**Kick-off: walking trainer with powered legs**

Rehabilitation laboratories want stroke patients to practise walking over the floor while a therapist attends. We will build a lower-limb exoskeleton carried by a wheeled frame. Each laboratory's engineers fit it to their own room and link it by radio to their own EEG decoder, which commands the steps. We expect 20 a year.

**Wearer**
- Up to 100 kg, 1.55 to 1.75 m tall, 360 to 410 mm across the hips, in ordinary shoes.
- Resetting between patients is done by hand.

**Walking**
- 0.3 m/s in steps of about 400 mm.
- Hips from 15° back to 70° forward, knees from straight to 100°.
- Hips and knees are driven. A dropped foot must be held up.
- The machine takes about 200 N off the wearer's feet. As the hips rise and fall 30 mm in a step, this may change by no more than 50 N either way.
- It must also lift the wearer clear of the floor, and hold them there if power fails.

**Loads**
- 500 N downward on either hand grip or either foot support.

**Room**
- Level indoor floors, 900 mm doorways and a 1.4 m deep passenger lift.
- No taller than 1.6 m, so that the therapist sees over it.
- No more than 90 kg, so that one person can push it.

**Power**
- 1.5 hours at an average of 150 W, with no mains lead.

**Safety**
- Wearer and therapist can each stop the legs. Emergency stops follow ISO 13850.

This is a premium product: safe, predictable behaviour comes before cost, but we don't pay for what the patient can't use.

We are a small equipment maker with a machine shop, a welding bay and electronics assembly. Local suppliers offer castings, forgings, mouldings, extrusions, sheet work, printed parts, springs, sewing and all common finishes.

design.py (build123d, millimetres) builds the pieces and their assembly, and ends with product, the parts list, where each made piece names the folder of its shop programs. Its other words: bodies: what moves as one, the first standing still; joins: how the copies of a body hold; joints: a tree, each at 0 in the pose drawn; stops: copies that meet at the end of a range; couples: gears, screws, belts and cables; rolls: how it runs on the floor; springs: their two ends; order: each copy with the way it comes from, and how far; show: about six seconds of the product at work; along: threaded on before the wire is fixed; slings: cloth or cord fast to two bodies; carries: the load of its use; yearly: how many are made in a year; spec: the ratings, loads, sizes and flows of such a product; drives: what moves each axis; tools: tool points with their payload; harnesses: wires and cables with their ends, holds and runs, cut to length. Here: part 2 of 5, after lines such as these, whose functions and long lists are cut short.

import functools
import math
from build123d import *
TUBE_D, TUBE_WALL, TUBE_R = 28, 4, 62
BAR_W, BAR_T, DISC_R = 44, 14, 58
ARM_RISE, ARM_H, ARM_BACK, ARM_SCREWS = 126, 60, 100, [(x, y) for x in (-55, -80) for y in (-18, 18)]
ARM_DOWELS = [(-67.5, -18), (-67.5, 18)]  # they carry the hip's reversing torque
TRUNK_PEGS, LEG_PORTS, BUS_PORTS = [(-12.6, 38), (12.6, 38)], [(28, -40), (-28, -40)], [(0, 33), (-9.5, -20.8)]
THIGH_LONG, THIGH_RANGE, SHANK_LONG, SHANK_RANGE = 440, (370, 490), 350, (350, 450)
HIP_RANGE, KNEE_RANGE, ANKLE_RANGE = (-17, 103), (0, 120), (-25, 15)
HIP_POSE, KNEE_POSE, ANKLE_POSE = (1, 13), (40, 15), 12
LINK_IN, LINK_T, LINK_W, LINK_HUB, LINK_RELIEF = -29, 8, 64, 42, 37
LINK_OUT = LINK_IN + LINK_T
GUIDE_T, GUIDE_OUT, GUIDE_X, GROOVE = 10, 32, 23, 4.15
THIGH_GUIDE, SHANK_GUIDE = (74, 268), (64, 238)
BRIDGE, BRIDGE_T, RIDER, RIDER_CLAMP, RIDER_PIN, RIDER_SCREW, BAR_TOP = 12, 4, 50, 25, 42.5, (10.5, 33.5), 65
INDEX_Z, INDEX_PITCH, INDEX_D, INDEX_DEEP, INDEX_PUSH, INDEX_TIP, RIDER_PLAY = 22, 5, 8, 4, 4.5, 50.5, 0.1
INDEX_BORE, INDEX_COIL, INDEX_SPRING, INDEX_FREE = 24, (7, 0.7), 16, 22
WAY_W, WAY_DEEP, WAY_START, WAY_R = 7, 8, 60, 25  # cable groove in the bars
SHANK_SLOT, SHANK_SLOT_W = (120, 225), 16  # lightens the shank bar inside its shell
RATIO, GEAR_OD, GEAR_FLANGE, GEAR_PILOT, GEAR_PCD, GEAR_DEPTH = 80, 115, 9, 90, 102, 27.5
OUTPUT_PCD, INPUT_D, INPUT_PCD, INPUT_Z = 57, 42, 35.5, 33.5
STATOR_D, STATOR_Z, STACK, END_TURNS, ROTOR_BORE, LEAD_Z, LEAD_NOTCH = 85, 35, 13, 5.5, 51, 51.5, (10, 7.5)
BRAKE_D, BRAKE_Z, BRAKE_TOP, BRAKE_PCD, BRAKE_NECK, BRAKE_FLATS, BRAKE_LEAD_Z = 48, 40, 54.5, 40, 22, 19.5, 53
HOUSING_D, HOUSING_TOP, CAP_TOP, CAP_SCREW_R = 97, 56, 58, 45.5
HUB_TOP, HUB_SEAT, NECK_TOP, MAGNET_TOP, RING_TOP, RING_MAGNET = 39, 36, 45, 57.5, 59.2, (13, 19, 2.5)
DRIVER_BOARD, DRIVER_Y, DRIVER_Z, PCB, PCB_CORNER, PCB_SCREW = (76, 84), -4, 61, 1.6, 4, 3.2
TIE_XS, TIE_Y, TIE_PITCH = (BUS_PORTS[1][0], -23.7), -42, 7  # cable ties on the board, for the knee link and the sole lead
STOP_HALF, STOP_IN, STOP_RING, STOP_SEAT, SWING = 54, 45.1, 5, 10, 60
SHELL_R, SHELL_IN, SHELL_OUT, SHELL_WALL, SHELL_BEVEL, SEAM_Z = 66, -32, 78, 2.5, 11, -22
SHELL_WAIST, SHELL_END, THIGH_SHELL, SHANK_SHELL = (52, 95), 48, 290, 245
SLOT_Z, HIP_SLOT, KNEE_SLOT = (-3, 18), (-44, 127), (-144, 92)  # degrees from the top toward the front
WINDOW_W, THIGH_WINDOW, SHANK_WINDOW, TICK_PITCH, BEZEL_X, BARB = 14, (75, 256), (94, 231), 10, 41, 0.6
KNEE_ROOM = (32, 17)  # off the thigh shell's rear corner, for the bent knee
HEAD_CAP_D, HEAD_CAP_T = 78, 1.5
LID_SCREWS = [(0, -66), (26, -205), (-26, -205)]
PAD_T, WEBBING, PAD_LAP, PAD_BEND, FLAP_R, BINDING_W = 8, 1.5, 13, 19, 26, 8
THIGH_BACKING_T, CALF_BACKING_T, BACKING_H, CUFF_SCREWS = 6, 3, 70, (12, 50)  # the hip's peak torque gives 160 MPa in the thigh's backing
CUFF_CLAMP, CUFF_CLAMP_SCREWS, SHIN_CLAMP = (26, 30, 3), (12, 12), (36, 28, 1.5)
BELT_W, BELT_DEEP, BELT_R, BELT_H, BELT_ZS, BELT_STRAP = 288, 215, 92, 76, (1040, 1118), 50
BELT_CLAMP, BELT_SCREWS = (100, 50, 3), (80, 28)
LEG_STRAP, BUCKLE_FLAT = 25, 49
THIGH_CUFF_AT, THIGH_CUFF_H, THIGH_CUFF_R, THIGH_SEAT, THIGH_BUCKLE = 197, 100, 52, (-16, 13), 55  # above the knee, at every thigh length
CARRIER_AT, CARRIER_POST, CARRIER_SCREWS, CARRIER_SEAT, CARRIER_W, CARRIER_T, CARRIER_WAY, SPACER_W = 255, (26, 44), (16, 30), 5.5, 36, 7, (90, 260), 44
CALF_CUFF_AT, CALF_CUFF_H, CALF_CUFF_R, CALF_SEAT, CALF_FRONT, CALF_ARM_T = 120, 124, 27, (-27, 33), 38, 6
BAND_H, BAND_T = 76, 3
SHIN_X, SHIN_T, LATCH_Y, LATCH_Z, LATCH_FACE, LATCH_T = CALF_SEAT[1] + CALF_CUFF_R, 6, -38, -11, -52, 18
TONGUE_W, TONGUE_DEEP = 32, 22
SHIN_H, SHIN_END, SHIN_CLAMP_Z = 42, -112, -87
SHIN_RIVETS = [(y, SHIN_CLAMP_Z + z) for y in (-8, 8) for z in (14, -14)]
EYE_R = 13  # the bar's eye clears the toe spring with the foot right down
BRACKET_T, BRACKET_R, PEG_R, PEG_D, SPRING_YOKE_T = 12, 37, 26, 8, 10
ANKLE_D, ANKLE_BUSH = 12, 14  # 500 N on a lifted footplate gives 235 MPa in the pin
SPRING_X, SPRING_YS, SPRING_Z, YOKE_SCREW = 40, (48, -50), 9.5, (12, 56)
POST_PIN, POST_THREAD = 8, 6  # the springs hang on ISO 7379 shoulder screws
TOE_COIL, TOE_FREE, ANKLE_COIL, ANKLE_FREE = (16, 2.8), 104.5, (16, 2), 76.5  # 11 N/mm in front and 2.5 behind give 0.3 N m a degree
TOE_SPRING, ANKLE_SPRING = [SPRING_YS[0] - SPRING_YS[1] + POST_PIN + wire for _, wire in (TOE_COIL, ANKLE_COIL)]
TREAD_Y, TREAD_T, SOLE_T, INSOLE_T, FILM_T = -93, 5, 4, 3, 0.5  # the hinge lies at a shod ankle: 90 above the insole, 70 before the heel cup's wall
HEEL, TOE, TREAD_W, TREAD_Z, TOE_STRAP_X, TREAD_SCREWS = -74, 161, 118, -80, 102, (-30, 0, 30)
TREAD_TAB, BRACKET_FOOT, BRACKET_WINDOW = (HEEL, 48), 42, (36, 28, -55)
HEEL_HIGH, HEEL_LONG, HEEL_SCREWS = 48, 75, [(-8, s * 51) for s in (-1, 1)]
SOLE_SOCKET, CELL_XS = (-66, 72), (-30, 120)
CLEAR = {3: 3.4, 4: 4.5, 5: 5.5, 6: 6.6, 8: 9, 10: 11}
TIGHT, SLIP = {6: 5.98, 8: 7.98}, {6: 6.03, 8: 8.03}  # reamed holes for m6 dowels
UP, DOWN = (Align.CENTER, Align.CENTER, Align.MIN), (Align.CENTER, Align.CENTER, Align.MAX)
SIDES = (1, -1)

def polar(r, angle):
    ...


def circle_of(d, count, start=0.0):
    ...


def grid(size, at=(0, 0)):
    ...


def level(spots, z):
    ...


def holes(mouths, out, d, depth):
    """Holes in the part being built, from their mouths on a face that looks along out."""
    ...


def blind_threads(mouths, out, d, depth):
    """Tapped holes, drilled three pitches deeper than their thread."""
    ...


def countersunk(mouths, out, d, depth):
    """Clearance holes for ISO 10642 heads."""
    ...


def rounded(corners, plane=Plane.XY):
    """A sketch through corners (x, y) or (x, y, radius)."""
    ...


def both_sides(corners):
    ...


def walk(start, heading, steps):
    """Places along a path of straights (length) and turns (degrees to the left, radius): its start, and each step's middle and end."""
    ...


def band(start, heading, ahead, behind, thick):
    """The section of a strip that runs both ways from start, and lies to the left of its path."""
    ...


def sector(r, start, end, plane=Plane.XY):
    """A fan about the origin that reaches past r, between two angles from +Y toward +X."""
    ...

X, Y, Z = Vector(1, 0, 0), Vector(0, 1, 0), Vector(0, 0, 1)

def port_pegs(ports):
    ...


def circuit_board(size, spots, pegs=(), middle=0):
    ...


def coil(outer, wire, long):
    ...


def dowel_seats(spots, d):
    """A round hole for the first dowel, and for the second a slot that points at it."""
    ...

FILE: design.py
# ---------------------------------------------------------------- bars and drives

HIP_STOP, KNEE_STOP = -sum(HIP_RANGE) / 2, sum(KNEE_RANGE) / 2  # where the stop block stands on its bar, from the top toward the front
THIGH_BAR, SHANK_BAR = THIGH_RANGE[0] - BAR_TOP, SHANK_RANGE[0] - BAR_TOP
THIGH_RIDER, SHANK_RIDER = THIGH_RANGE[0] - THIGH_GUIDE[0] - BRIDGE, SHANK_RANGE[0] - SHANK_GUIDE[0] - BRIDGE  # the rider's top above the bar's axis
ARM_WAY = [(0, WAY_START), (0, 98), (-28, ARM_RISE), (-ARM_BACK - WAY_W, ARM_RISE)]


def reducer_seat(part, stop):
    """Pilot bore and bolt circle in a bar's disc."""
    holes([(0, 0, BAR_T)], Z, GEAR_PILOT + 0.03, BAR_T)
    chamfer([e for e in part.edges().filter_by(GeomType.CIRCLE) if abs(e.radius - GEAR_PILOT / 2) < 0.1], 0.5)
    holes(level(circle_of(GEAR_PCD, 12, 15 - stop), BAR_T), Z, CLEAR[4], BAR_T)


@functools.cache
def make_right_hip_arm():
    top, low, half = ARM_RISE + ARM_H / 2, ARM_RISE - ARM_H / 2, BAR_W / 2
    with BuildPart() as arm:
        with BuildSketch() as outline:
            add(rounded([(half, 0), (half, 104, 6), (-4, 136, 20), (-45, top, 20), (-ARM_BACK, top, 5), (-ARM_BACK, low, 5), (-45, low, 20), (-half, 78, 12), (-half, 0)]))
            Circle(DISC_R)
            fillet([v for v in outline.vertices() if abs(abs(v.X) - half) < 0.01 and 0 < v.Y < DISC_R], 9)
        extrude(amount=BAR_T, dir=Z)
        reducer_seat(arm, HIP_STOP)
        screws = [(x, ARM_RISE + y, BAR_T) for x, y in ARM_SCREWS]
        holes(screws, Z, CLEAR[6], BAR_T)
        holes(screws, Z, 11, 6.5)
        extrude(dowel_seats([(x, ARM_RISE + y) for x, y in ARM_DOWELS], 6), BAR_T, mode=Mode.SUBTRACT)
        with BuildSketch(Plane.XY.offset(BAR_T)):
            with BuildLine(mode=Mode.PRIVATE) as way:
                FilletPolyline(*ARM_WAY, radius=WAY_R)
            SlotArc(way.wire(), WAY_W)
        extrude(amount=WAY_DEEP, dir=-Z, mode=Mode.SUBTRACT)
    return arm.part


def make_left_hip_arm():
    return mirror(make_right_hip_arm(), Plane.YZ)


def make_thigh_bar():
    with BuildPart() as bar:
        with BuildSketch() as outline:
            Rectangle(BAR_W, THIGH_BAR, align=(Align.CENTER, Align.MIN))
            chamfer(outline.vertices().group_by(Axis.Y)[-1], 1)
            Circle(DISC_R)
            fillet([v for v in outline.vertices() if abs(abs(v.X) - BAR_W / 2) < 0.01 and 0 < v.Y < DISC_R], 9)
        extrude(amount=BAR_T)
        reducer_seat(bar, KNEE_STOP)
        holes([(s * RIDER_SCREW[0], THIGH_RIDER - RIDER_SCREW[1], BAR_T) for s in SIDES], Z, 4, BAR_T)
        holes(level(grid(CARRIER_SCREWS, (0, CARRIER_AT)), BAR_T), Z, 5, BAR_T)
        with BuildSketch(Plane.XY.offset(BAR_T)):
            with Locations((0, (WAY_START + THIGH_RIDER - 4) / 2)):
                SlotCenterToCenter(THIGH_RIDER - 4 - WAY_START, WAY_W, rotation=90)
        extrude(amount=-WAY_DEEP, mode=Mode.SUBTRACT)
    return bar.part


def make_shank_bar():
    with BuildPart() as bar:
        with BuildSketch() as outline:
            add(rounded(both_sides([(EYE_R, 0), (EYE_R, 12, 20), (BAR_W / 2, 40, 20), (BAR_W / 2, SHANK_BAR, 1)])))
            Circle(EYE_R)
            with Locations((0, sum(SHANK_SLOT) / 2)):
                SlotOverall(SHANK_SLOT[1] - SHANK_SLOT[0], SHANK_SLOT_W, rotation=90, mode=Mode.SUBTRACT)
        extrude(amount=BAR_T, dir=Z)
        holes([(0, 0, BAR_T)], Z, ANKLE_BUSH, BAR_T)  # H7 for two 12 x 14 flanged bushes
        holes([(0, PEG_R, BAR_T)], Z, TIGHT[PEG_D], BAR_T)
        holes([(s * YOKE_SCREW[0], YOKE_SCREW[1], BAR_T) for s in SIDES], Z, 5, BAR_T)
        holes([(s * RIDER_SCREW[0], SHANK_RIDER - RIDER_SCREW[1], BAR_T) for s in SIDES], Z, 4, BAR_T)
    return bar.part


RIDER_HALF, RIDER_TOP = GUIDE_X - GUIDE_T / 2 - RIDER_PLAY, GUIDE_OUT + BRIDGE_T - BAR_T
INDEX_FLOOR = GUIDE_X - GUIDE_T / 2 - INDEX_BORE
INDEX_PIN = [(0, INDEX_PUSH), (2.5, INDEX_PUSH), (2.5, INDEX_SPRING), (INDEX_D / 2 - 0.05, INDEX_SPRING), (INDEX_D / 2 - 0.05, INDEX_BORE + INDEX_DEEP - 0.3),
             (INDEX_D / 2 - 0.35, INDEX_BORE + INDEX_DEEP), (2.5, INDEX_BORE + INDEX_DEEP), (2.5, INDEX_TIP - INDEX_FLOOR - 0.5), (2, INDEX_TIP - INDEX_FLOOR), (0, INDEX_TIP - INDEX_FLOOR)]


@functools.cache
def make_right_rider():
    """Screwed to the bar and drawn against the front guide; it holds the index pin, ends the travel at the bridges, and turns the knee's cable into the groove"""
    with BuildPart() as rider:
        with BuildSketch():
            with Locations((0, -RIDER / 2)):
                RectangleRounded(2 * RIDER_HALF, RIDER, 1)
            SlotCenterToCenter(36, WAY_W + 2, rotation=90, mode=Mode.SUBTRACT)
        extrude(amount=RIDER_TOP)
        holes([(s * RIDER_SCREW[0], -RIDER_SCREW[1], RIDER_TOP) for s in SIDES], Z, CLEAR[4], RIDER_TOP)
        blind_threads([(RIDER_HALF, -RIDER_CLAMP, INDEX_Z - BAR_T)], X, 5, 11.5)
        holes([(RIDER_HALF, -RIDER_PIN, INDEX_Z - BAR_T)], X, INDEX_D, INDEX_BORE)
    return rider.part


def make_left_rider():
    return mirror(make_right_rider(), Plane.YZ)


def make_index_pin():
    """Its collar springs into the guide's scallops and carries the leg while the clamp screw is loose; a push on its stem frees it"""
    with BuildPart() as pin:
        revolve(rounded(INDEX_PIN, Plane.XZ), Axis.Z)
    return pin.part


def make_index_spring():
    return coil(*INDEX_COIL, INDEX_SPRING)


MOTOR_HOUSING = [(45.5, BAR_T), (55, BAR_T), (55, BAR_T + 8), (HOUSING_D / 2, BAR_T + 8), (HOUSING_D / 2, HOUSING_TOP), (43, HOUSING_TOP), (42.53, HOUSING_TOP - 0.5),
                 (42.53, STATOR_Z), (41.3, STATOR_Z), (41.3, GEAR_DEPTH + 1), (45.02, GEAR_DEPTH + 1), (45.02, BAR_T + 0.5)]
MOTOR_CAP = [(10.5, BRAKE_TOP), (42.1, BRAKE_TOP), (42.5, BRAKE_TOP + 0.4), (42.5, HOUSING_TOP), (HOUSING_D / 2, HOUSING_TOP), (HOUSING_D / 2, CAP_TOP), (10.5, CAP_TOP)]
RING_SEAT = RING_TOP - RING_MAGNET[2]
ROTOR_HUB = [(21.5, 30), (27, 30), (27, STATOR_Z - 2), (25.48, STATOR_Z - 2), (25.48, HUB_TOP - 0.5), (25, HUB_TOP), (BRAKE_NECK / 2, HUB_TOP), (BRAKE_NECK / 2, NECK_TOP - 0.5),
             (BRAKE_NECK / 2 - 0.5, NECK_TOP), (9.5, NECK_TOP), (9.5, RING_SEAT), (6.47, RING_SEAT), (6.47, RING_TOP - 0.4), (6.1, RING_TOP), (5, RING_TOP), (5, INPUT_Z), (21.01, INPUT_Z), (21.01, 30.5)]
SPINDLE = [(0, LINK_IN), (7.5, LINK_IN), (7.5, LINK_IN + 1.5), (6.02, LINK_IN + 1.5), (6.02, LINK_OUT - 1), (5.75, LINK_OUT), (5.75, INPUT_Z - 4), (4.25, INPUT_Z - 1),
           (4.25, MAGNET_TOP), (3.05, MAGNET_TOP), (3.05, MAGNET_TOP - 3), (0, MAGNET_TOP - 3)]
CAP_SCREWS = circle_of(2 * CAP_SCREW_R, 4, 45)
BRAKE_SCREWS = circle_of(BRAKE_PCD, 3)
STOP_SCREWS, REDUCER_SCREWS = circle_of(GEAR_PCD, 12, 45)[:4], circle_of(GEAR_PCD, 12, 45)[4:]


def make_motor_housing():
    with BuildPart() as housing:
        revolve(rounded(MOTOR_HOUSING, Plane.XZ), Axis.Z)
        holes(level(circle_of(GEAR_PCD, 12, 15), BAR_T), -Z, 4, 8)
        blind_threads(level(CAP_SCREWS, HOUSING_TOP), Z, 3, 8)
        with Locations((CAP_SCREW_R, 0, HOUSING_TOP)):  # the boot of the stator's leads drops in here, and clocks it
            Box(10, *LEAD_NOTCH, align=DOWN, mode=Mode.SUBTRACT)
    return housing.part


def make_motor_cap():
    with BuildPart() as cap:
        revolve(rounded(MOTOR_CAP, Plane.XZ), Axis.Z)
        holes(level(CAP_SCREWS, CAP_TOP), Z, CLEAR[3], 4)
        countersunk(level(BRAKE_SCREWS, CAP_TOP), Z, 3, 4)
        with BuildSketch(Plane.XY.offset(CAP_TOP)):  # passes the brake's plug
            with Locations((-BRAKE_D / 2 - 7, 0)):
                SlotOverall(17, 9)
        extrude(amount=BRAKE_TOP - CAP_TOP, mode=Mode.SUBTRACT)
    return cap.part


def make_rotor_hub():
    with BuildPart() as hub:
        revolve(rounded(ROTOR_HUB, Plane.XZ), Axis.Z)
        holes(level(circle_of(INPUT_PCD, 6), HUB_TOP), Z, CLEAR[3], HUB_TOP - INPUT_Z)
        holes(level(circle_of(INPUT_PCD, 6), HUB_TOP), Z, 6, HUB_TOP - HUB_SEAT)
        with Locations(*[(s * (BRAKE_FLATS / 2 + 1), 0, HUB_TOP) for s in SIDES]):  # flats for the brake's disc
            Box(2, BRAKE_NECK, NECK_TOP - HUB_TOP, align=UP, mode=Mode.SUBTRACT)
    return hub.part


def make_encoder_spindle():
    """Carries the link's angle through the hollow shaft to the driver board"""
    with BuildPart() as spindle:
        revolve(rounded(SPINDLE, Plane.XZ), Axis.Z)
    return spindle.part


def make_stop_block():
    """A ring round the reducer's spigot, under all twelve screws of its flange; the link plate's shoulders meet its lug"""
    high = -GEAR_FLANGE - LINK_IN - 0.5
    with BuildPart() as block:
        Cylinder(GEAR_OD / 2, high, align=UP)
        extrude(sector(GEAR_OD / 2, -STOP_HALF, STOP_HALF), high, dir=Z, mode=Mode.INTERSECT)
        Cylinder(GEAR_OD / 2, STOP_RING, align=UP)
        Hole(STOP_IN)
        holes(level(REDUCER_SCREWS, STOP_RING), Z, CLEAR[4], STOP_RING)
        screws = level(STOP_SCREWS, high)
        holes(screws, Z, CLEAR[4], high)
        holes(screws, Z, 7.5, high - STOP_SEAT)
    return block.part


def make_driver_board():
    with BuildPart() as board:
        add(circuit_board(DRIVER_BOARD, CAP_SCREWS, port_pegs(BUS_PORTS), DRIVER_Y))
        holes([(x + s * TIE_PITCH / 2, TIE_Y, PCB) for x in TIE_XS for s in SIDES], Z, PCB_SCREW, PCB)
    return board.part


# ---------------------------------------------------------------- links

def guide_screws(span):
    return span[0] + 10, sum(span) / 2, span[1] - 10


def index_holes(span):
    """From a guide's middle; the row is symmetric, so that one guide serves both legs."""
    last = (span[1] - span[0]) / 2 - BRIDGE - RIDER + RIDER_PIN
    return [k * INDEX_PITCH - last for k in range(round(2 * last / INDEX_PITCH) + 1)]


def link_plate(span, end, tapped, window):
    """Bolts to the reducer's output; its two shoulders meet the stop block"""
    with BuildPart() as plate:
        with BuildSketch(Plane.XY.offset(LINK_IN)) as outline:
            Circle(GEAR_OD / 2)
            add(sector(GEAR_OD / 2, -SWING - STOP_HALF, SWING + STOP_HALF), mode=Mode.SUBTRACT)
            Circle(LINK_HUB)
            Rectangle(LINK_W, end, align=(Align.CENTER, Align.MAX))
            fillet([v for v in outline.vertices() if abs(math.hypot(v.X, v.Y) - LINK_HUB) < 0.01], 3.5)
            fillet([v for v in outline.vertices() if abs(abs(v.X) - LINK_W / 2) < 0.01], 8)
            with Locations((0, -sum(window) / 2)):
                RectangleRounded(CARRIER_POST[0] + 2, window[1] - window[0], 6, mode=Mode.SUBTRACT)
        extrude(amount=LINK_T, dir=Z)
        holes(level(circle_of(OUTPUT_PCD, 12), LINK_IN), -Z, CLEAR[4], LINK_T)
        holes(level(circle_of(OUTPUT_PCD, 12), LINK_IN), -Z, 7.5, 4.5)
        holes([(0, 0, LINK_OUT)], Z, LINK_RELIEF, 1.5)
        holes([(0, 0, LINK_IN)], -Z, 12, LINK_T)
        holes([(0, 0, LINK_IN)], -Z, 16, 1.5)
        countersunk([(s * GUIDE_X, -y, LINK_IN) for s in SIDES for y in guide_screws(span)], -Z, 5, LINK_T)
        holes(level(tapped, LINK_IN), -Z, 5, LINK_T)
    return plate.part


def make_thigh_plate():
    return link_plate(THIGH_GUIDE, 278, LID_SCREWS, CARRIER_WAY)


def make_shank_plate():
    return link_plate(SHANK_GUIDE, 239, LID_SCREWS + grid(CUFF_SCREWS, (0, -CALF_CUFF_AT)), (160, 222))


def guide(span):
    """Grooved rail for one edge of a bar; X is along it and Y outward, and the groove and the index pin's scallops lie in its top."""
    long, mid = span[1] - span[0], sum(span) / 2
    with BuildPart() as rail:
        with BuildSketch(Plane.XY.offset(-GUIDE_T / 2)):
            with Locations((0, (LINK_OUT + GUIDE_OUT) / 2)):
                Rectangle(long, GUIDE_OUT - LINK_OUT)
            with Locations(*[(s * (long / 4 - 5), LINK_OUT / 2) for s in SIDES]):
                SlotOverall(long / 2 - 26, 12, mode=Mode.SUBTRACT)
            with Locations((0, INDEX_Z)):
                SlotCenterToCenter(2 * index_holes(span)[-1], CLEAR[5], mode=Mode.SUBTRACT)
        extrude(amount=GUIDE_T)
        with Locations((0, BAR_T / 2, GUIDE_T / 2)):
            Box(long, BAR_T + 0.2, GROOVE, align=DOWN, mode=Mode.SUBTRACT)
        holes([(x, INDEX_Z, GUIDE_T / 2) for x in index_holes(span)], Z, INDEX_D, INDEX_DEEP)
        blind_threads([(y - mid, LINK_OUT, 0) for y in guide_screws(span)], -Y, 5, 14)
        blind_threads([(s * (long - BRIDGE) / 2, GUIDE_OUT, 0) for s in SIDES], Y, 4, 14)
    return rail.part


def make_thigh_guide():
    return guide(THIGH_GUIDE)


def make_shank_guide():
    return guide(SHANK_GUIDE)


def make_bridge():
    with BuildPart() as bridge:
        with BuildSketch():
            RectangleRounded(2 * GUIDE_X + 14, BRIDGE, 2)
        extrude(amount=BRIDGE_T)
        holes([(s * GUIDE_X, 0, BRIDGE_T) for s in SIDES], Z, CLEAR[4], BRIDGE_T)
    return bridge.part


# ---------------------------------------------------------------- shells

SOLE_LANE = GUIDE_X - 9.5


def shell_screws(long):
    return [(s * x, y) for x, y in ((50, -62), (41, 26 - long)) for s in SIDES]


@functools.cache
def shell_body(long, inset=0.0):
    """A round head that runs out into a slimmer body, bevelled on its outer side; with inset, the room inside."""
    neck = polar(SHELL_R - inset, -9)
    with BuildPart() as body:
        with BuildSketch(Plane.XY.offset(SHELL_IN + inset)) as outline:
            with BuildLine():
                Polyline(*both_sides([neck, (SHELL_WAIST[0] - inset, -SHELL_WAIST[1]), (SHELL_END - inset, inset - long)]))
                TangentArc(neck, (-neck[0], neck[1]), tangent=(neck[0] - SHELL_WAIST[0] + inset, neck[1] + SHELL_WAIST[1]))
            make_face()
            fillet(outline.vertices().group_by(Axis.Y)[1], 300)
        extrude(amount=SHELL_OUT - SHELL_IN - 2 * inset, dir=Z)
        chamfer(body.edges().group_by(Axis.Z)[-1].sort_by(Axis.Y)[1:], SHELL_BEVEL - 0.6 * inset)
        if not inset:
            fillet([e for e in body.edges() if e.center().Z > SHELL_OUT - SHELL_BEVEL - 0.1 and e.bounding_box().max.Y > 1 - long], 7)
            fillet([e for e in body.edges() if e.bounding_box().max.Y < 1 - long or e.center().Z < SHELL_IN + 0.1], 4)
        if long == THIGH_SHELL:
            split(bisect_by=Plane((-SHELL_END, KNEE_ROOM[1] - long, 0), z_dir=(KNEE_ROOM[1], KNEE_ROOM[0], 0)).offset(inset))
    return body.part


@functools.cache
def shell_halves(long, slot, window, port_w, port):
    """The deep outer shell and its inner lid, which carries the upper half of the inner cheek and has a port for the cuff's mount."""
    with BuildPart() as whole:
        add(shell_body(long))
        add(shell_body(long, SHELL_WALL), mode=Mode.SUBTRACT)
        extrude(sector(2 * SHELL_R, *slot, Plane.XY.offset(SLOT_Z[0])), SLOT_Z[1] - SLOT_Z[0], dir=Z, mode=Mode.SUBTRACT)
        with Locations((0, -long, SEAM_Z)):  # the bar comes out here, and the sole's lead beside it
            Box(BAR_W + 3, 20, BAR_T + 1.5 - SEAM_Z, align=UP, mode=Mode.SUBTRACT)
            with Locations((SOLE_LANE, 0)):
                Box(12, 12, 54 - SEAM_Z, align=UP, mode=Mode.SUBTRACT)
    with BuildPart() as inner_side:
        with Locations((0, 0, SEAM_Z)):
            Box(4 * SHELL_R, 3 * long, 20, align=DOWN)
            Box(4 * SHELL_R, 2 * SHELL_R, BAR_T / 2 - SEAM_Z, align=(Align.CENTER, Align.MIN, Align.MIN))
    screws = shell_screws(long)
    with BuildPart() as shell:
        add(whole.part)
        add(inner_side.part.moved(Pos(0, -0.3)), mode=Mode.SUBTRACT)
        with Locations(*level(screws, SEAM_Z)):
            Cylinder(5.8, 16, align=UP)
        holes(level(screws, SEAM_Z), -Z, 4, 8)  # M3 heat-set inserts
        with BuildSketch(Plane.YZ):
            with Locations((-sum(window) / 2, INDEX_Z)):
                SlotOverall(window[1] - window[0] + 0.2, WINDOW_W + 0.2)
        extrude(amount=SHELL_R, mode=Mode.SUBTRACT)
        holes([(0, 0, SHELL_OUT)], Z, HEAD_CAP_D + 0.6, HEAD_CAP_T)
        holes([(0, 0, SHELL_OUT)], Z, HEAD_CAP_D - 14, SHELL_WALL)
    with BuildPart() as lid:
        add(whole.part)
        add(inner_side.part, mode=Mode.INTERSECT)
        with Locations(*level(screws, SEAM_Z)):
            Cylinder(5.8, SEAM_Z - SHELL_IN - 2, align=DOWN)
        with Locations(*level(LID_SCREWS, LINK_IN)):
            Cylinder(9, 1, align=DOWN)
        holes(level(screws, SHELL_IN), -Z, CLEAR[3], 12)
        holes(level(screws, SHELL_IN), -Z, 6.5, 3)
        holes(level(LID_SCREWS, SHELL_IN), -Z, CLEAR[5], 4)
        with BuildSketch(Plane.XY.offset(SHELL_IN)):
            with Locations((0, -sum(port) / 2)):
                RectangleRounded(port_w + 3, port[1] - port[0] + 2, 5)
        extrude(amount=SHELL_WALL, mode=Mode.SUBTRACT)
    return shell.part, lid.part


THIGH_FORM = (THIGH_SHELL, HIP_SLOT, THIGH_WINDOW, CARRIER_POST[0], CARRIER_WAY)
SHANK_FORM = (SHANK_SHELL, KNEE_SLOT, SHANK_WINDOW, SPACER_W, (CALF_CUFF_AT - BACKING_H / 2, CALF_CUFF_AT + BACKING_H / 2))


def make_right_thigh_shell():
    return shell_halves(*THIGH_FORM)[0]


def make_right_thigh_lid():
    return shell_halves(*THIGH_FORM)[1]


def make_right_shank_shell():
    return shell_halves(*SHANK_FORM)[0]


def make_right_shank_lid():
    return shell_halves(*SHANK_FORM)[1]


def make_left_thigh_shell():
    return mirror(make_right_thigh_shell(), Plane.YZ)


def make_left_thigh_lid():
    return mirror(make_right_thigh_lid(), Plane.YZ)


def make_left_shank_shell():
    return mirror(make_right_shank_shell(), Plane.YZ)


def make_left_shank_lid():
    return mirror(make_right_shank_lid(), Plane.YZ)


def bezel(long, window):
    """Snaps into the front slot. Its floor carries the length's ticks, passes the index pin and a key, and keeps the clamp screw captive."""
    mid, span, floor = -sum(window) / 2, window[1] - window[0], BEZEL_X + 1.5
    with BuildPart() as liner:
        with BuildSketch(Plane.YZ.offset(floor)):
            with Locations((mid, 0)):
                SlotOverall(span + 2, WINDOW_W + 2)
        extrude(amount=30)
        add(shell_body(long).moved(Pos(0, 0, -INDEX_Z)), mode=Mode.SUBTRACT)
        for y in (SHELL_WAIST[1] + 30, window[1] - 25):  # barbs behind the shell's wall
            ledge, half = SHELL_END + (SHELL_WAIST[0] - SHELL_END) * (long - y) / (long - SHELL_WAIST[1]) - SHELL_WALL - 0.15, WINDOW_W / 2
            extrude(rounded([(BEZEL_X, -half), (ledge, -half - BARB), (ledge, half + BARB), (BEZEL_X, half)], Plane.XZ.offset(y)), 3, both=True)
        for start, deep, less, mode in ((BEZEL_X, 30, 0, Mode.ADD), (BEZEL_X, 30, 6, Mode.SUBTRACT), (floor, 30, 3, Mode.SUBTRACT)):
            with BuildSketch(Plane.YZ.offset(start)):
                with Locations((mid, 0)):
                    SlotOverall(span - less, WINDOW_W - less)
            extrude(amount=deep, mode=mode)
        add(shell_body(long).moved(Pos(1, 0, -INDEX_Z)), mode=Mode.INTERSECT)
        with Locations(*[(floor, -y, 0) for y in range(window[0] + 12, window[1] - 7, TICK_PITCH)]):
            Box(1, 1, WINDOW_W - 3, mode=Mode.SUBTRACT)
    return liner.part


def make_thigh_bezel():
    return bezel(THIGH_SHELL, THIGH_WINDOW)


def make_shank_bezel():
    return bezel(SHANK_SHELL, SHANK_WINDOW)


def make_head_cap():
    with BuildPart() as cap:
        Cylinder(HEAD_CAP_D / 2, HEAD_CAP_T, align=DOWN)
    return cap.part


# ---------------------------------------------------------------- belts and cuffs
# Each lies about its own Z. Its strap's outer face passes through the origin, where it is fastened; X is forward on a cuff.

BUCKLES = {50: (57, 10, 78, 51, 4.6, 5, 1.8, 9), 25: (31, 8, 49, 31, 3.5, 3.2, 1.4, 6)}  # width, height, length, socket, slot, bar, wall, mouth
STRAP_GAP, SEWN = 0.2, 15
BELT_FLAT, BELT_SIDE = BELT_W - 2 * BELT_R, BELT_DEEP - 2 * BELT_R
THIGH_FLAT, CALF_FLAT = THIGH_SEAT[1] - THIGH_SEAT[0], CALF_SEAT[1] - CALF_SEAT[0]


def round_bar(strap, flat, inset):
    """A strap's way along the flat and round a bar of its buckle, whose far face lies inset from the buckle's end; it comes back on top of itself."""
    _, high, long, _, _, bar, _, _ = BUCKLES[strap]
    top = high - 0.7
    return [(flat - long) / 2 + inset + STRAP_GAP - WEBBING, (-90, WEBBING), top - WEBBING, (-180, bar / 2 + STRAP_GAP), top - 2 * WEBBING - STRAP_GAP, (90, 2 * WEBBING)]


def to_socket(strap, flat, r):
    """The fixed end: a sewn loop round the socket's bar."""
    return [*round_bar(strap, flat, BUCKLES[strap][5]), (flat - BUCKLES[strap][2]) / 2 + 1, (-math.degrees(SEWN / r), r)]


def to_plug(strap, flat):
    """The free end: round the middle bar of the plug's ladder lock and out under its end bar, which nips it."""
    slot, bar = BUCKLES[strap][4:6]
    return [*round_bar(strap, flat, 2 * bar + slot), slot + bar]


def tail(way, wide, lead, skew, angle, long, r=2):
    """A strap's loose end, from the end of its way: it is folded outward about a skew line, and so droops toward +Z."""
    slant, ends = wide / 2 * math.tan(math.radians(skew)), (-wide / 2, wide / 2)
    creep = math.radians(angle) * (r + WEBBING / 2) * math.tan(math.radians(skew))
    folds = [Pos(lead, WEBBING + r) * Rot(0, skew, 0) * Pos(0, 0, creep * k / 4) * Rot(0, 0, angle * k / 4) for k in range(5)]
    half = math.hypot(wide / 2, slant)
    with BuildPart() as end:
        loft([at * rounded([(-r / 2, -half), (-r / 2, half), (-2 * r - WEBBING, half), (-2 * r - WEBBING, -half)], Plane.YZ) for at in folds], ruled=True)
        with Locations(folds[0]):
            Cylinder(r + WEBBING, 4 * wide, mode=Mode.INTERSECT, rotation=(0, 0, 180))
            Cylinder(r, 4 * wide, mode=Mode.SUBTRACT, rotation=(0, 0, 180))
        extrude(rounded([(0, ends[0]), (lead - slant, ends[0]), (lead + slant, ends[1]), (0, ends[1])], Plane.XZ), WEBBING, dir=Y)
        beyond = Plane(folds[-1] * Rot(0, -skew, 0) * Pos(0, -r) * Rot(90, 0, 0))
        extrude(rounded([(-slant, ends[0]), (long, ends[0]), (long, ends[1]), (slant, ends[1])], beyond), WEBBING, dir=beyond.z_dir)
    return end.part.moved(walk((0, 0), 0, way)[-1])


def belt_way(r, side=BELT_SIDE):
    return [BELT_FLAT / 2, (90, r), side, (90, r)]


def thigh_ways(r):
    rest = 180 - THIGH_BUCKLE
    return [THIGH_SEAT[1], (THIGH_BUCKLE, r)], [-THIGH_SEAT[0], (rest, r), BUCKLE_FLAT, (THIGH_BUCKLE, r), THIGH_FLAT, (rest, r)]


def calf_ways(r):
    return [CALF_SEAT[1], (90, r), CALF_FRONT, (45, r)], [-CALF_SEAT[0], (45, r), BUCKLE_FLAT, (45, r), CALF_FRONT, (90, r), CALF_FLAT, (45, r)]


def belt_strap(*droop):
    way = belt_way(BELT_R) + to_plug(BELT_STRAP, BELT_FLAT)
    with BuildPart() as strap:
        extrude(band((0, 0), 0, way, belt_way(BELT_R) + to_socket(BELT_STRAP, BELT_FLAT, BELT_R), WEBBING), BELT_STRAP / 2, both=True)
        add(tail(way, BELT_STRAP, *droop))
        holes([(x, 0, z) for x, z in grid(BELT_SCREWS)], -Y, CLEAR[5], WEBBING)
    return strap.part


def make_lower_belt_strap():
    return belt_strap(48, 45, 180, 215)


def make_upper_belt_strap():
    return belt_strap(27, 44, 180, 205, 3.5)


def make_belt_clamp():
    """Squeezes the belt's whole width against the back plate"""
    with BuildPart() as clamp:
        with BuildSketch():
            RectangleRounded(*BELT_CLAMP[:2], 5)
        extrude(amount=BELT_CLAMP[2])
        holes(level(grid(BELT_SCREWS), BELT_CLAMP[2]), Z, CLEAR[5], BELT_CLAMP[2])
    return clamp.part


def widened(way, by):
    return [(step[0], step[1] + by) if isinstance(step, tuple) else step for step in way]


def shortened(way, by):
    return [*way[:-1], way[-1] - by]


def lapped(ahead, behind, flat):
    """A pad's two ways up to the buckle's flat: the first runs on under the second, which ends in a flat flap before the buckle."""
    (first, r), (second, _) = ahead[-1], behind[-1]
    dive, kink = math.degrees(math.asin(PAD_LAP / flat)), math.degrees(math.asin((FLAP_R + 1) / 2 / (r - PAD_BEND)))
    return [*ahead[:-1], (first + dive, r), polar(flat, dive)[0], (55, r - PAD_LAP), BINDING_W + 3], [*behind[:-1], (second - dive - 2 * kink, r), (kink, PAD_BEND), FLAP_R + 1]


def wrap(back, ahead, behind, high, corner, thick, out=0.0):
    """A strip with a rounded flap at the end of its second way; out moves it away from the wearer."""
    ahead, behind = widened(ahead, out), widened(behind, out)
    tip = walk((0, back - out), 0, behind)[-1].position
    with BuildPart() as strip:
        extrude(band((0, back - out), 0, ahead, behind, thick), high / 2, both=True)
        fillet(strip.edges().filter_by(GeomType.LINE).filter_by(lambda e: abs(e.length - thick) < 0.01).sort_by_distance((-tip.X, tip.Y, 0))[:2], corner)
    return strip.part


def binding(back, ahead, behind, high, corner, covered):
    """Tape round a pad's edge: only its outer leaf, bonded on, which stops where a strap covers it"""
    with BuildPart() as tape:
        add(wrap(back, ahead, behind, high, corner, WEBBING, WEBBING))
        add(wrap(back, shortened(ahead, BINDING_W), shortened(behind, BINDING_W), high - 2 * BINDING_W, corner - BINDING_W, WEBBING + 2, WEBBING + 1), mode=Mode.SUBTRACT)
        add(wrap(back, shortened(ahead, BINDING_W), shortened(behind, -2), covered + 1, 1, WEBBING + 2, WEBBING + 1), mode=Mode.SUBTRACT)
    return tape.part

def belt_form():
    way = belt_way(BELT_R - WEBBING, BELT_SIDE - BELT_CLAMP[2])
    return WEBBING + BELT_CLAMP[2], *lapped(way, way, BELT_FLAT), BELT_H, FLAP_R


def thigh_form():
    """Its seat lies on the clamp plate."""
    (ahead, behind), slope = thigh_ways(THIGH_CUFF_R - WEBBING), CUFF_CLAMP[2] / math.sin(math.radians(THIGH_BUCKLE))
    shift = polar(slope, THIGH_BUCKLE)[0]
    return WEBBING + CUFF_CLAMP[2], *lapped([ahead[0] + shift, ahead[1]], [behind[0] - shift, behind[1], behind[2] - slope, *behind[3:]], BUCKLE_FLAT - slope), THIGH_CUFF_H, FLAP_R


def calf_form():
    """Its ends lap over the shin, and let out to a calf of 430 girth."""
    r = CALF_CUFF_R - WEBBING - BAND_T
    ahead, behind = calf_ways(r)
    return WEBBING + BAND_T, [ahead[0] - PAD_LAP, ahead[1], CALF_FRONT - 4, (45, r), BUCKLE_FLAT - 10], [*behind, BUCKLE_FLAT, (45, r), CALF_FRONT], CALF_CUFF_H, FLAP_R


def band_form():
    return WEBBING, *[[*way, BUCKLE_FLAT / 2 - 0.5] for way in calf_ways(CALF_CUFF_R - WEBBING)], BAND_H, 16


def make_belt_pad():
    with BuildPart() as pad:
        add(wrap(*belt_form(), PAD_T))
        holes([(x, WEBBING + BELT_CLAMP[2], z) for x, z in grid(BELT_SCREWS)], -Y, 12, PAD_T)
    return pad.part


def make_thigh_pad():
    return wrap(*thigh_form(), PAD_T)


def make_calf_pad():
    return wrap(*calf_form(), PAD_T)


def make_calf_band():
    """The calf cuff's outer layer; both clamp plates lie flush in its windows."""
    with BuildPart() as layer:
        add(wrap(*band_form(), BAND_T))
        holes([(x, WEBBING, z) for x, z in grid(CUFF_SCREWS)], -Y, 10, BAND_T)
        Box(CUFF_CLAMP[0] + 1, 4 * BAND_T, CUFF_CLAMP[1] + 1, mode=Mode.SUBTRACT)
        with Locations((SHIN_X, CALF_Z - SHIN_CLAMP_Z)):
            Box(4 * BAND_T, SHIN_CLAMP[0] + 1, SHIN_CLAMP[1] + 1, mode=Mode.SUBTRACT)
    return layer.part


def make_belt_binding():
    return binding(*belt_form(), BELT_STRAP)


def make_thigh_binding():
    return binding(*thigh_form(), LEG_STRAP)


def make_calf_binding():
    return binding(*calf_form(), BAND_H)


def make_band_binding():
    return binding(*band_form(), LEG_STRAP)


def make_cuff_clamp():
    """Four screws squeeze the strap's whole width between it and the backing"""
    with BuildPart() as clamp:
        with BuildSketch():
            RectangleRounded(*CUFF_CLAMP[:2], 2)
        extrude(amount=CUFF_CLAMP[2])
        countersunk(level(grid(CUFF_CLAMP_SCREWS), CUFF_CLAMP[2]), Z, 4, CUFF_CLAMP[2])
    return clamp.part


def make_shin_clamp():
    """Lies under the rivets' heads, so that the strap cannot pull over them"""
    with BuildPart() as clamp:
        with BuildSketch():
            RectangleRounded(*SHIN_CLAMP[:2], 2)
        extrude(amount=SHIN_CLAMP[2])
        holes([(z - SHIN_CLAMP_Z, y, SHIN_CLAMP[2]) for y, z in SHIN_RIVETS], Z, 3.2, SHIN_CLAMP[2])
    return clamp.part


def cuff_strap(to_tail, other, *droop):
    with BuildPart() as strap:
        extrude(band((0, 0), 0, to_tail, other, WEBBING), LEG_STRAP / 2, both=True)
        add(tail(to_tail, LEG_STRAP, *droop))
        holes([(x, 0, z) for x, z in grid(CUFF_CLAMP_SCREWS)], -Y, 4.1, WEBBING)
    return strap.part


def thigh_strap(*droop):
    ahead, behind = thigh_ways(THIGH_CUFF_R)
    return cuff_strap(ahead + to_plug(LEG_STRAP, BUCKLE_FLAT) + [(55, 5), 2], behind + to_socket(LEG_STRAP, BUCKLE_FLAT, THIGH_CUFF_R), *droop)


def make_left_thigh_strap():
    return thigh_strap(46, 74, 180, 110)


def make_right_thigh_strap():
    return thigh_strap(40, -55, 180, 115)


CALF_Z, THIGH_CUFF_Z = SHELL_IN - CALF_ARM_T - CALF_BACKING_T, SHELL_IN - 1 - CARRIER_T - THIGH_BACKING_T


def calf_strap(skew):
    """Runs from the backing round the calf to the buckle's plug; its X points to the rear."""
    return cuff_strap([*calf_ways(CALF_CUFF_R)[1], *to_plug(LEG_STRAP, BUCKLE_FLAT), (-45, CALF_CUFF_R + 4), 20], [CALF_SEAT[1]], 14, skew, 100, 90)


def make_left_calf_strap():
    return calf_strap(-45)


def make_right_calf_strap():
    return calf_strap(45)


def make_shin_strap():
    """Ties the buckle's socket to the shin plate."""
    with BuildPart() as strap:
        extrude(band((SHIN_X, CALF_CUFF_R - 4), 90, [CALF_FRONT + 4, (45, CALF_CUFF_R), *to_socket(LEG_STRAP, BUCKLE_FLAT, CALF_CUFF_R)[:-2], 5], [], WEBBING), LEG_STRAP / 2, both=True)
        holes([(SHIN_X, CALF_Z - z, y) for y, z in SHIN_RIVETS], X, 3.2, WEBBING)
    return strap.part


def backing(ahead, behind, thick):
    with BuildPart() as shell:
        extrude(band((0, -thick), 0, ahead, behind, thick), BACKING_H / 2, both=True)
        holes([(x, 0, z) for x, z in grid(CUFF_SCREWS)], Y, CLEAR[5], thick)
        holes([(x, 0, z) for x, z in grid(CUFF_CLAMP_SCREWS)], Y, CLEAR[4], thick)
    return shell.part


def make_thigh_backing():
    r = THIGH_CUFF_R + THIGH_BACKING_T
    return backing([THIGH_SEAT[1], (20, r)], [-THIGH_SEAT[0], (110, r)], THIGH_BACKING_T)


def make_calf_backing():
    """A shallow saddle. Behind the calf there is only the strap, a sling from here to the shin plate, whose length sets the cuff's depth"""
    lip = (25, CALF_CUFF_R + CALF_BACKING_T)
    return backing([CALF_SEAT[1], lip], [-CALF_SEAT[0], lip], CALF_BACKING_T)


def make_cuff_carrier():
    """Stands on the thigh bar and reaches through plate and lid, so that the thigh cuff goes with the knee"""
    face, post = THIGH_CUFF_Z + THIGH_BACKING_T, CARRIER_AT - THIGH_CUFF_AT
    with BuildPart() as carrier:
        with BuildSketch():
            with Locations((0, post)):
                RectangleRounded(*CARRIER_POST, 4)
        extrude(amount=face)
        extrude(rounded(both_sides([(CARRIER_W / 2, -BACKING_H / 2, 6), (CARRIER_W / 2, post + CARRIER_POST[1] / 2 + 2, 6)]), Plane.XY.offset(face)), CARRIER_T, dir=Z)
        holes(level(grid(CARRIER_SCREWS, (0, post)), face), -Z, CLEAR[5], -face)
        holes(level(grid(CARRIER_SCREWS, (0, post)), face), -Z, 9, CARRIER_SEAT)
        holes(level(grid(CUFF_SCREWS), face), -Z, 5, CARRIER_T)
        holes(level(grid(CUFF_CLAMP_SCREWS), face), -Z, 4, CARRIER_T)
    return carrier.part


def make_cuff_spacer():
    """Stands in the lid's port, so that the calf arm is screwed to the shank plate metal on metal"""
    with BuildPart() as spacer:
        with BuildSketch():
            RectangleRounded(SPACER_W, BACKING_H, 5)
        extrude(amount=LINK_IN - SHELL_IN)
        holes(level(grid(CUFF_SCREWS), 0), -Z, CLEAR[5], LINK_IN - SHELL_IN)
    return spacer.part


FINGER_TOP, FINGER_LOW, FINGER_TIP = LATCH_Y - 16, LATCH_Y - 27, LATCH_Z + 11
LATCH_BACK, LATCH_MOUTH, EAR_SCREW_Z, LATCH_WINDOW_Z = SHIN_X - 5, (SHIN_X + SHIN_T / 2, LATCH_Y, LATCH_Z), LATCH_Z + 12, LATCH_FACE + 15


def make_calf_arm():
    with BuildPart() as arm:
        extrude(rounded([(-SPACER_W / 2, 36, 5), (30, 36, 10), (LATCH_BACK, 22), (LATCH_BACK, -68), (44, -68, 5), (10, -36, 10), (-SPACER_W / 2, -36, 5)]), CALF_ARM_T / 2, both=True)
        holes(level(grid(CUFF_SCREWS), CALF_ARM_T / 2), Z, CLEAR[5], CALF_ARM_T)
        holes(level(grid(CUFF_CLAMP_SCREWS), CALF_ARM_T / 2), Z, 4, CALF_ARM_T)
    return arm.part


@functools.cache
def make_right_latch_block():
    """The shin plate's tongue bears in its socket; the plate's finger runs along a groove in its back to the plunger."""
    with BuildPart() as block:
        extrude(rounded([(26, LATCH_FACE, 3), (26, -22, 3), (LATCH_Y, -22, 3), (LATCH_Y, 6, 2), (-70, 6, 2), (-70, LATCH_FACE, 3)], Plane.YZ.offset(LATCH_BACK)), LATCH_T, dir=X)
        for y, size, deep in ((-16, (70, 16), 2), (-36, (26, 12), LATCH_T)):
            with BuildSketch(Plane.YZ.offset(LATCH_BACK + LATCH_T)):
                with Locations((y, LATCH_WINDOW_Z)):
                    RectangleRounded(*size, 3)
            extrude(amount=-deep, mode=Mode.SUBTRACT)
        with BuildSketch(Plane.XY.offset(LATCH_FACE)):
            with Locations((LATCH_MOUTH[0], 0)):
                SlotCenterToCenter(TONGUE_W - 1, SHIN_T + 0.5, rotation=90)
        extrude(amount=TONGUE_DEEP + 1, mode=Mode.SUBTRACT)
        with Locations((SHIN_X + SHIN_T + 0.2, (FINGER_TOP + FINGER_LOW) / 2)):
            Box(LATCH_T, FINGER_TOP - FINGER_LOW + 0.5, -3 * LATCH_FACE, align=(Align.MAX, Align.CENTER, Align.CENTER), mode=Mode.SUBTRACT)
        holes([LATCH_MOUTH], Y, 8, 17)  # M8 x 1 for the index plunger
        holes([LATCH_MOUTH], Y, 7, 20.6)
        blind_threads([(*LATCH_MOUTH[:2], EAR_SCREW_Z)], Y, 3, 7)
    return block.part


def make_left_latch_block():
    return mirror(make_right_latch_block(), Plane.YZ)


def make_shin_plate():
    """The cuff's gate. The ramp of its finger lifts the plunger's pin, which drops into the notch as the shoulder meets the block."""
    high, half, tip = SHIN_H / 2, TONGUE_W / 2, LATCH_FACE + TONGUE_DEEP
    with BuildPart() as plate:
        extrude(rounded([(high, LATCH_FACE), (high, SHIN_END, 6), (-high, SHIN_END, 6), (-high, LATCH_FACE - 11, 4), (FINGER_LOW, LATCH_FACE - 11, 4),
                         (FINGER_LOW, FINGER_TIP, 2), (FINGER_TOP - 4, FINGER_TIP), (FINGER_TOP, FINGER_TIP - 7), (FINGER_TOP, LATCH_FACE),
                         (-half, LATCH_FACE), (-half, tip, 3), (half, tip, 3), (half, LATCH_FACE)], Plane.YZ), SHIN_T / 2, both=True)
        with Locations((0, FINGER_TOP, LATCH_Z)):
            Box(SHIN_T, 7.4, 4.4, mode=Mode.SUBTRACT)
        holes([(SHIN_T / 2, y, z) for y, z in SHIN_RIVETS], X, 3.2, SHIN_T)
    return plate.part


# ---------------------------------------------------------------- feet
# The flat pieces of a foot lie in their own XY, with X forward, and Y outward on the left foot.

LOWER_POSTS = [tuple((Rot(0, 0, -ANKLE_POSE) * Pos(s * SPRING_X, SPRING_YS[1])).position)[:2] for s in SIDES]
BRACKET_Z = -1 - BRACKET_T / 2
TAB_Y, STRAP_Y = BRACKET_Z - TREAD_Z, TREAD_W / 2 - 7
TOE_R = STRAP_Y - BUCKLE_FLAT / 2
TOE_WAY = [STRAP_Y - 3, (90, 3), 52, (90, TOE_R)]


def make_ankle_bracket():
    """Its curved slot ends the ankle's travel at the peg in the bar."""
    with BuildPart() as bracket:
        extrude(rounded([(-BRACKET_FOOT, TREAD_Y), (BRACKET_FOOT, TREAD_Y), (BRACKET_FOOT, -48, 10), (20, -26, 14), (20, 0, 20), (27, 20, 10), (16, BRACKET_R, 10), (-18, BRACKET_R, 8),
                         (-24, 14, 20), (-20, -22, 14), (-60, -35, 8), (-BRACKET_FOOT, -70, 20)]), BRACKET_T / 2, both=True)
        with BuildSketch():
            with Locations((0, BRACKET_WINDOW[2])):
                RectangleRounded(*BRACKET_WINDOW[:2], 8)
            with BuildLine(mode=Mode.PRIVATE) as way:
                CenterArc((0, 0), PEG_R, 90.2 - ANKLE_RANGE[1], ANKLE_RANGE[1] - ANKLE_RANGE[0] - 0.4)
            SlotArc(way.wire(), PEG_D + 0.2)
        extrude(amount=BRACKET_T, both=True, mode=Mode.SUBTRACT)
        holes([(0, 0, BRACKET_T / 2)], Z, ANKLE_D, BRACKET_T)
        holes(level(LOWER_POSTS, BRACKET_T / 2), Z, POST_THREAD, BRACKET_T)
        blind_threads([(x, TREAD_Y, 0) for x in TREAD_SCREWS], -Y, 5, 17)
    return bracket.part


ANKLE_IN, ANKLE_OUT = BRACKET_Z - BRACKET_T / 2, BAR_T + 1.25
ANKLE_PIN = [(0, ANKLE_IN - 2), (9, ANKLE_IN - 2), (9, ANKLE_IN), (ANKLE_D / 2 + 0.02, ANKLE_IN), (ANKLE_D / 2 + 0.02, -2), (ANKLE_D / 2 - 0.01, -1),
             (ANKLE_D / 2 - 0.01, ANKLE_OUT - 0.5), (ANKLE_D / 2 - 0.5, ANKLE_OUT), (0, ANKLE_OUT)]


def make_ankle_pin():
    """Pressed into the bracket; its smooth head faces the wearer"""
    with BuildPart() as pin:
        revolve(rounded(ANKLE_PIN, Plane.XZ), Axis.Z)
        blind_threads([(0, 0, ANKLE_OUT)], Z, 5, 8)
    return pin.part


def make_spring_yoke():
    with BuildPart() as yoke:
        extrude(rounded(both_sides([(SPRING_X + 9, SPRING_YS[0] - 8, 5), (SPRING_X + 9, SPRING_YS[0] + 8, 5), (BAR_W / 2, 68, 8)])), SPRING_YOKE_T, dir=-Z)
        Cylinder(BRACKET_R + 8, 2 * SPRING_YOKE_T, mode=Mode.SUBTRACT)
        holes([(s * SPRING_X, SPRING_YS[0], 0) for s in SIDES], Z, POST_THREAD, SPRING_YOKE_T)
        holes([(s * YOKE_SCREW[0], YOKE_SCREW[1], 0) for s in SIDES], Z, CLEAR[5], SPRING_YOKE_T)
    return yoke.part


def hooked_coil(outer, wire, long):
    hook = (POST_PIN + wire) / 2
    with BuildPart() as spring:
        add(coil(outer, wire, long))
        holes([(0, outer / 2, z) for z in (hook, long - hook)], Y, POST_PIN, outer)  # the eyes of its hooks
    return spring.part


def make_toe_spring():
    """Holds up a dropped foot."""
    return hooked_coil(*TOE_COIL, TOE_SPRING)


def make_ankle_spring():
    return hooked_coil(*ANKLE_COIL, ANKLE_SPRING)


def tread_outline(inset=0.0):
    half = TREAD_W / 2 - inset
    return rounded([(HEEL + inset, -half, 48 - inset), (TOE - inset, -half, 30 - inset), (TOE - inset, half, 30 - inset), (HEEL + inset, half, 48 - inset)])


@functools.cache
def make_left_footplate():
    with BuildPart() as plate:
        extrude(tread_outline(), TREAD_T, dir=-Z)
        extrude(rounded([(TREAD_TAB[0], 0), (TREAD_TAB[1], 0), (TREAD_TAB[1], TAB_Y + 7.5, 4), (TREAD_TAB[0], TAB_Y + 7.5, 4)]), TREAD_T, dir=-Z)
        countersunk([(x, TAB_Y, -TREAD_T) for x in TREAD_SCREWS], -Z, 5, TREAD_T)
        holes(level(HEEL_SCREWS, 0), Z, 4, TREAD_T)
        with BuildSketch():
            with Locations(*[(TOE_STRAP_X, s * (STRAP_Y - 2)) for s in SIDES]):
                RectangleRounded(LEG_STRAP + 3, 5, 1)
        extrude(amount=-TREAD_T, mode=Mode.SUBTRACT)
    return plate.part


def make_right_footplate():
    return mirror(make_left_footplate(), Plane.XZ)


def make_sole():
    with BuildPart() as sole:
        extrude(tread_outline(), SOLE_T, dir=-Z)
        with BuildSketch():
            with Locations((TOE_STRAP_X, 0)):
                RectangleRounded(LEG_STRAP + 3, 2 * STRAP_Y + 1, 1)
        extrude(amount=-SOLE_T, mode=Mode.SUBTRACT)
    return sole.part


def make_insole():
    with BuildPart() as insole:
        extrude(tread_outline(15), INSOLE_T, dir=Z)
    return insole.part


def make_heel_cup():
    with BuildPart() as cup:
        extrude(tread_outline(), HEEL_HIGH, dir=Z)
        extrude(tread_outline(13.5), HEEL_HIGH, dir=Z, mode=Mode.SUBTRACT)
        extrude(Pos(0, 0, 3.5) * tread_outline(3.5), HEEL_HIGH, dir=Z, mode=Mode.SUBTRACT)
        extrude(rounded([(HEEL, 0), (HEEL + HEEL_LONG, 0), (HEEL + HEEL_LONG, 12), (HEEL + HEEL_LONG / 2, HEEL_HIGH, 25), (HEEL, HEEL_HIGH)], Plane.XZ), TREAD_W, both=True, mode=Mode.INTERSECT)
        holes(level(HEEL_SCREWS, 3.5), Z, CLEAR[4], 3.5)
        with Locations((SOLE_SOCKET[0], 0)):  # way for the sole sensor's tail
            Box(12, TREAD_W, 2 * FILM_T, align=UP, mode=Mode.SUBTRACT)
    return cup.part


def make_toe_strap():
    """As drawn it passes a shoe 70 high; its tail lets out 25 more."""
    loose = [(-35, TOE_R + 4), 50]
    with BuildPart() as strap:
        extrude(band((0, 0), 0, TOE_WAY + to_plug(LEG_STRAP, BUCKLE_FLAT) + loose, TOE_WAY + to_socket(LEG_STRAP, BUCKLE_FLAT, TOE_R), WEBBING), LEG_STRAP / 2, both=True)
    return strap.part


# ---------------------------------------------------------------- bought parts

HEADS = {3: (5.5, 2.5), 4: (7, 3), 5: (8.5, 4), 6: (10, 5), 8: (13, 6), 10: (16, 8)}  # ISO 4762: head, key
BUTTONS = {3: (5.7, 2), 4: (7.6, 2.5), 5: (9.5, 3), 6: (10.5, 4), 8: (14, 5)}  # ISO 7380: head, key
NUTS = {8: (13, 6.8, 9.2), 10: (16, 8.4, 11.4)}  # flats, height, height with the nylon ring


def socket_screw(profile, key, deep):
    top = max(z for _, z in profile)
    with BuildPart() as screw:
        revolve(rounded([(0, profile[0][1]), *profile, (0, top)], Plane.XZ), Axis.Z)
        with BuildSketch(Plane.XY.offset(top)):
            RegularPolygon(key / 2, 6, major_radius=False)
        extrude(amount=-deep, mode=Mode.SUBTRACT)
    return screw.part


def make_cap_screw(d, long):
    r = HEADS[d][0] / 2
    return socket_screw([(d / 2, -long), (d / 2, 0), (r, 0), (r, 0.9 * d), (0.9 * r, d)], HEADS[d][1], 0.55 * d)


def make_button_screw(d, long):
    r = BUTTONS[d][0] / 2
    return socket_screw([(d / 2, -long), (d / 2, 0), (r, 0), (r, 0.08 * d), (0.9 * r, 0.22 * d), (0.48 * r, 0.55 * d)], BUTTONS[d][1], 0.33 * d)


def make_sunk_screw(d, long):
    return socket_screw([(d / 2, -long), (d / 2, -0.62 * d), (1.12 * d, 0)], BUTTONS[d][1], 0.4 * d)


def make_tapping_screw():
    return socket_screw([(0.35, -13), (1.75, -10.2), (1.75, 0), (3.3, 0), (3.3, 1.7), (2.25, 2.9)], 2.5, 1.5)


def make_shoulder_screw(d, long):
    thread, reach, head, high = {8: (6, 11, 13, 5.5), 10: (8, 13, 16, 7)}[d]  # ISO 7379
    r, top = d / 2 - 0.01, long + 0.15
    return socket_screw([(thread / 2, -reach), (thread / 2, 0), (r, 0), (r, top), (head / 2, top), (head / 2, top + high)], d / 2, 0.6 * high)


def make_nut(d, locking=False):
    flats, high, over = NUTS[d]
    with BuildPart() as nut:
        with BuildSketch():
            RegularPolygon(flats / 2, 6, major_radius=False)
        extrude(amount=high)
        if locking:
            Cylinder(flats / 2 - 0.5, over, align=UP)
        Hole(d / 2)
    return nut.part


def make_ring(bore, outer, high):
    """Washers, spacers, inserts, standoffs, ring magnets and bearing rings."""
    with BuildPart() as ring:
        Cylinder(outer / 2, abs(high), align=UP if high > 0 else DOWN)
        Hole(bore / 2)
    return ring.part


def make_collar(bore, body, long, flange, thick):
    """Flanged bushes and clinch nuts: the flange stands on z = 0."""
    with BuildPart() as collar:
        Cylinder(body / 2, long, align=DOWN)
        Cylinder(flange / 2, thick, align=UP)
        Hole(bore / 2)
    return collar.part


def make_pin(d, long):
    """Dowels and disc magnets."""
    with BuildPart() as pin:
        Cylinder(d / 2, long, align=UP)
        chamfer(pin.edges().filter_by(GeomType.CIRCLE), long / 30)
    return pin.part


def make_rivet(grip):
    with BuildPart() as rivet:
        revolve(rounded([(0, 1.8), (1.7, 1.8, 1.5), (2.65, 0), (1.5, 0), (1.5, -grip), (2.65, -grip), (1.7, -grip - 1.8, 1.5), (0, -grip - 1.8)], Plane.XZ), Axis.Z)
    return rivet.part


def make_grommet(hole, bore, panel):
    r, rim = hole / 2, hole / 2 + 2
    with BuildPart() as grommet:
        revolve(rounded([(bore / 2, 2), (rim, 2, 1), (rim, 0), (r, 0), (r, -panel), (rim, -panel), (rim, -panel - 2, 1), (bore / 2, -panel - 2)], Plane.XZ), Axis.Z)
    return grommet.part


CLIP_T = 1.2


def make_p_clip(d):
    """The screw stands at the origin; the cable runs along Y at X = -(8 + d / 2)."""
    reach = 8 + d / 2
    with BuildPart() as clip:
        with BuildSketch(Plane.XZ):
            with Locations((-reach, 0)):
                Rectangle(reach + 5, 2 * CLIP_T, align=Align.MIN)
            with Locations((-reach, d / 2 + CLIP_T)):
                Circle(d / 2 + CLIP_T)
                Circle(d / 2, mode=Mode.SUBTRACT)
        extrude(amount=5, both=True)
        Hole(2.2)
    return clip.part


def make_tie_mount():
    with BuildPart() as mount:
        Box(13, 13, 1.2, align=UP)
        Box(7, 8, 4, align=UP)
        with Locations((0, 0, 2)):
            Box(7, 4, 1.6, mode=Mode.SUBTRACT)
    return mount.part


def make_tube_plug():
    with BuildPart() as plug:
        Cylinder(TUBE_D / 2 - 1.5, 4, align=UP)
        fillet(plug.edges().group_by(Axis.Z)[-1], 2)
        Cylinder(TUBE_D / 2 - TUBE_WALL - 1.5, 12, align=DOWN)
        with Locations(*[(0, 0, -z) for z in (3, 6.5, 10)]):
            Cylinder(TUBE_D / 2 - TUBE_WALL + 0.04, 0.8)
    return plug.part
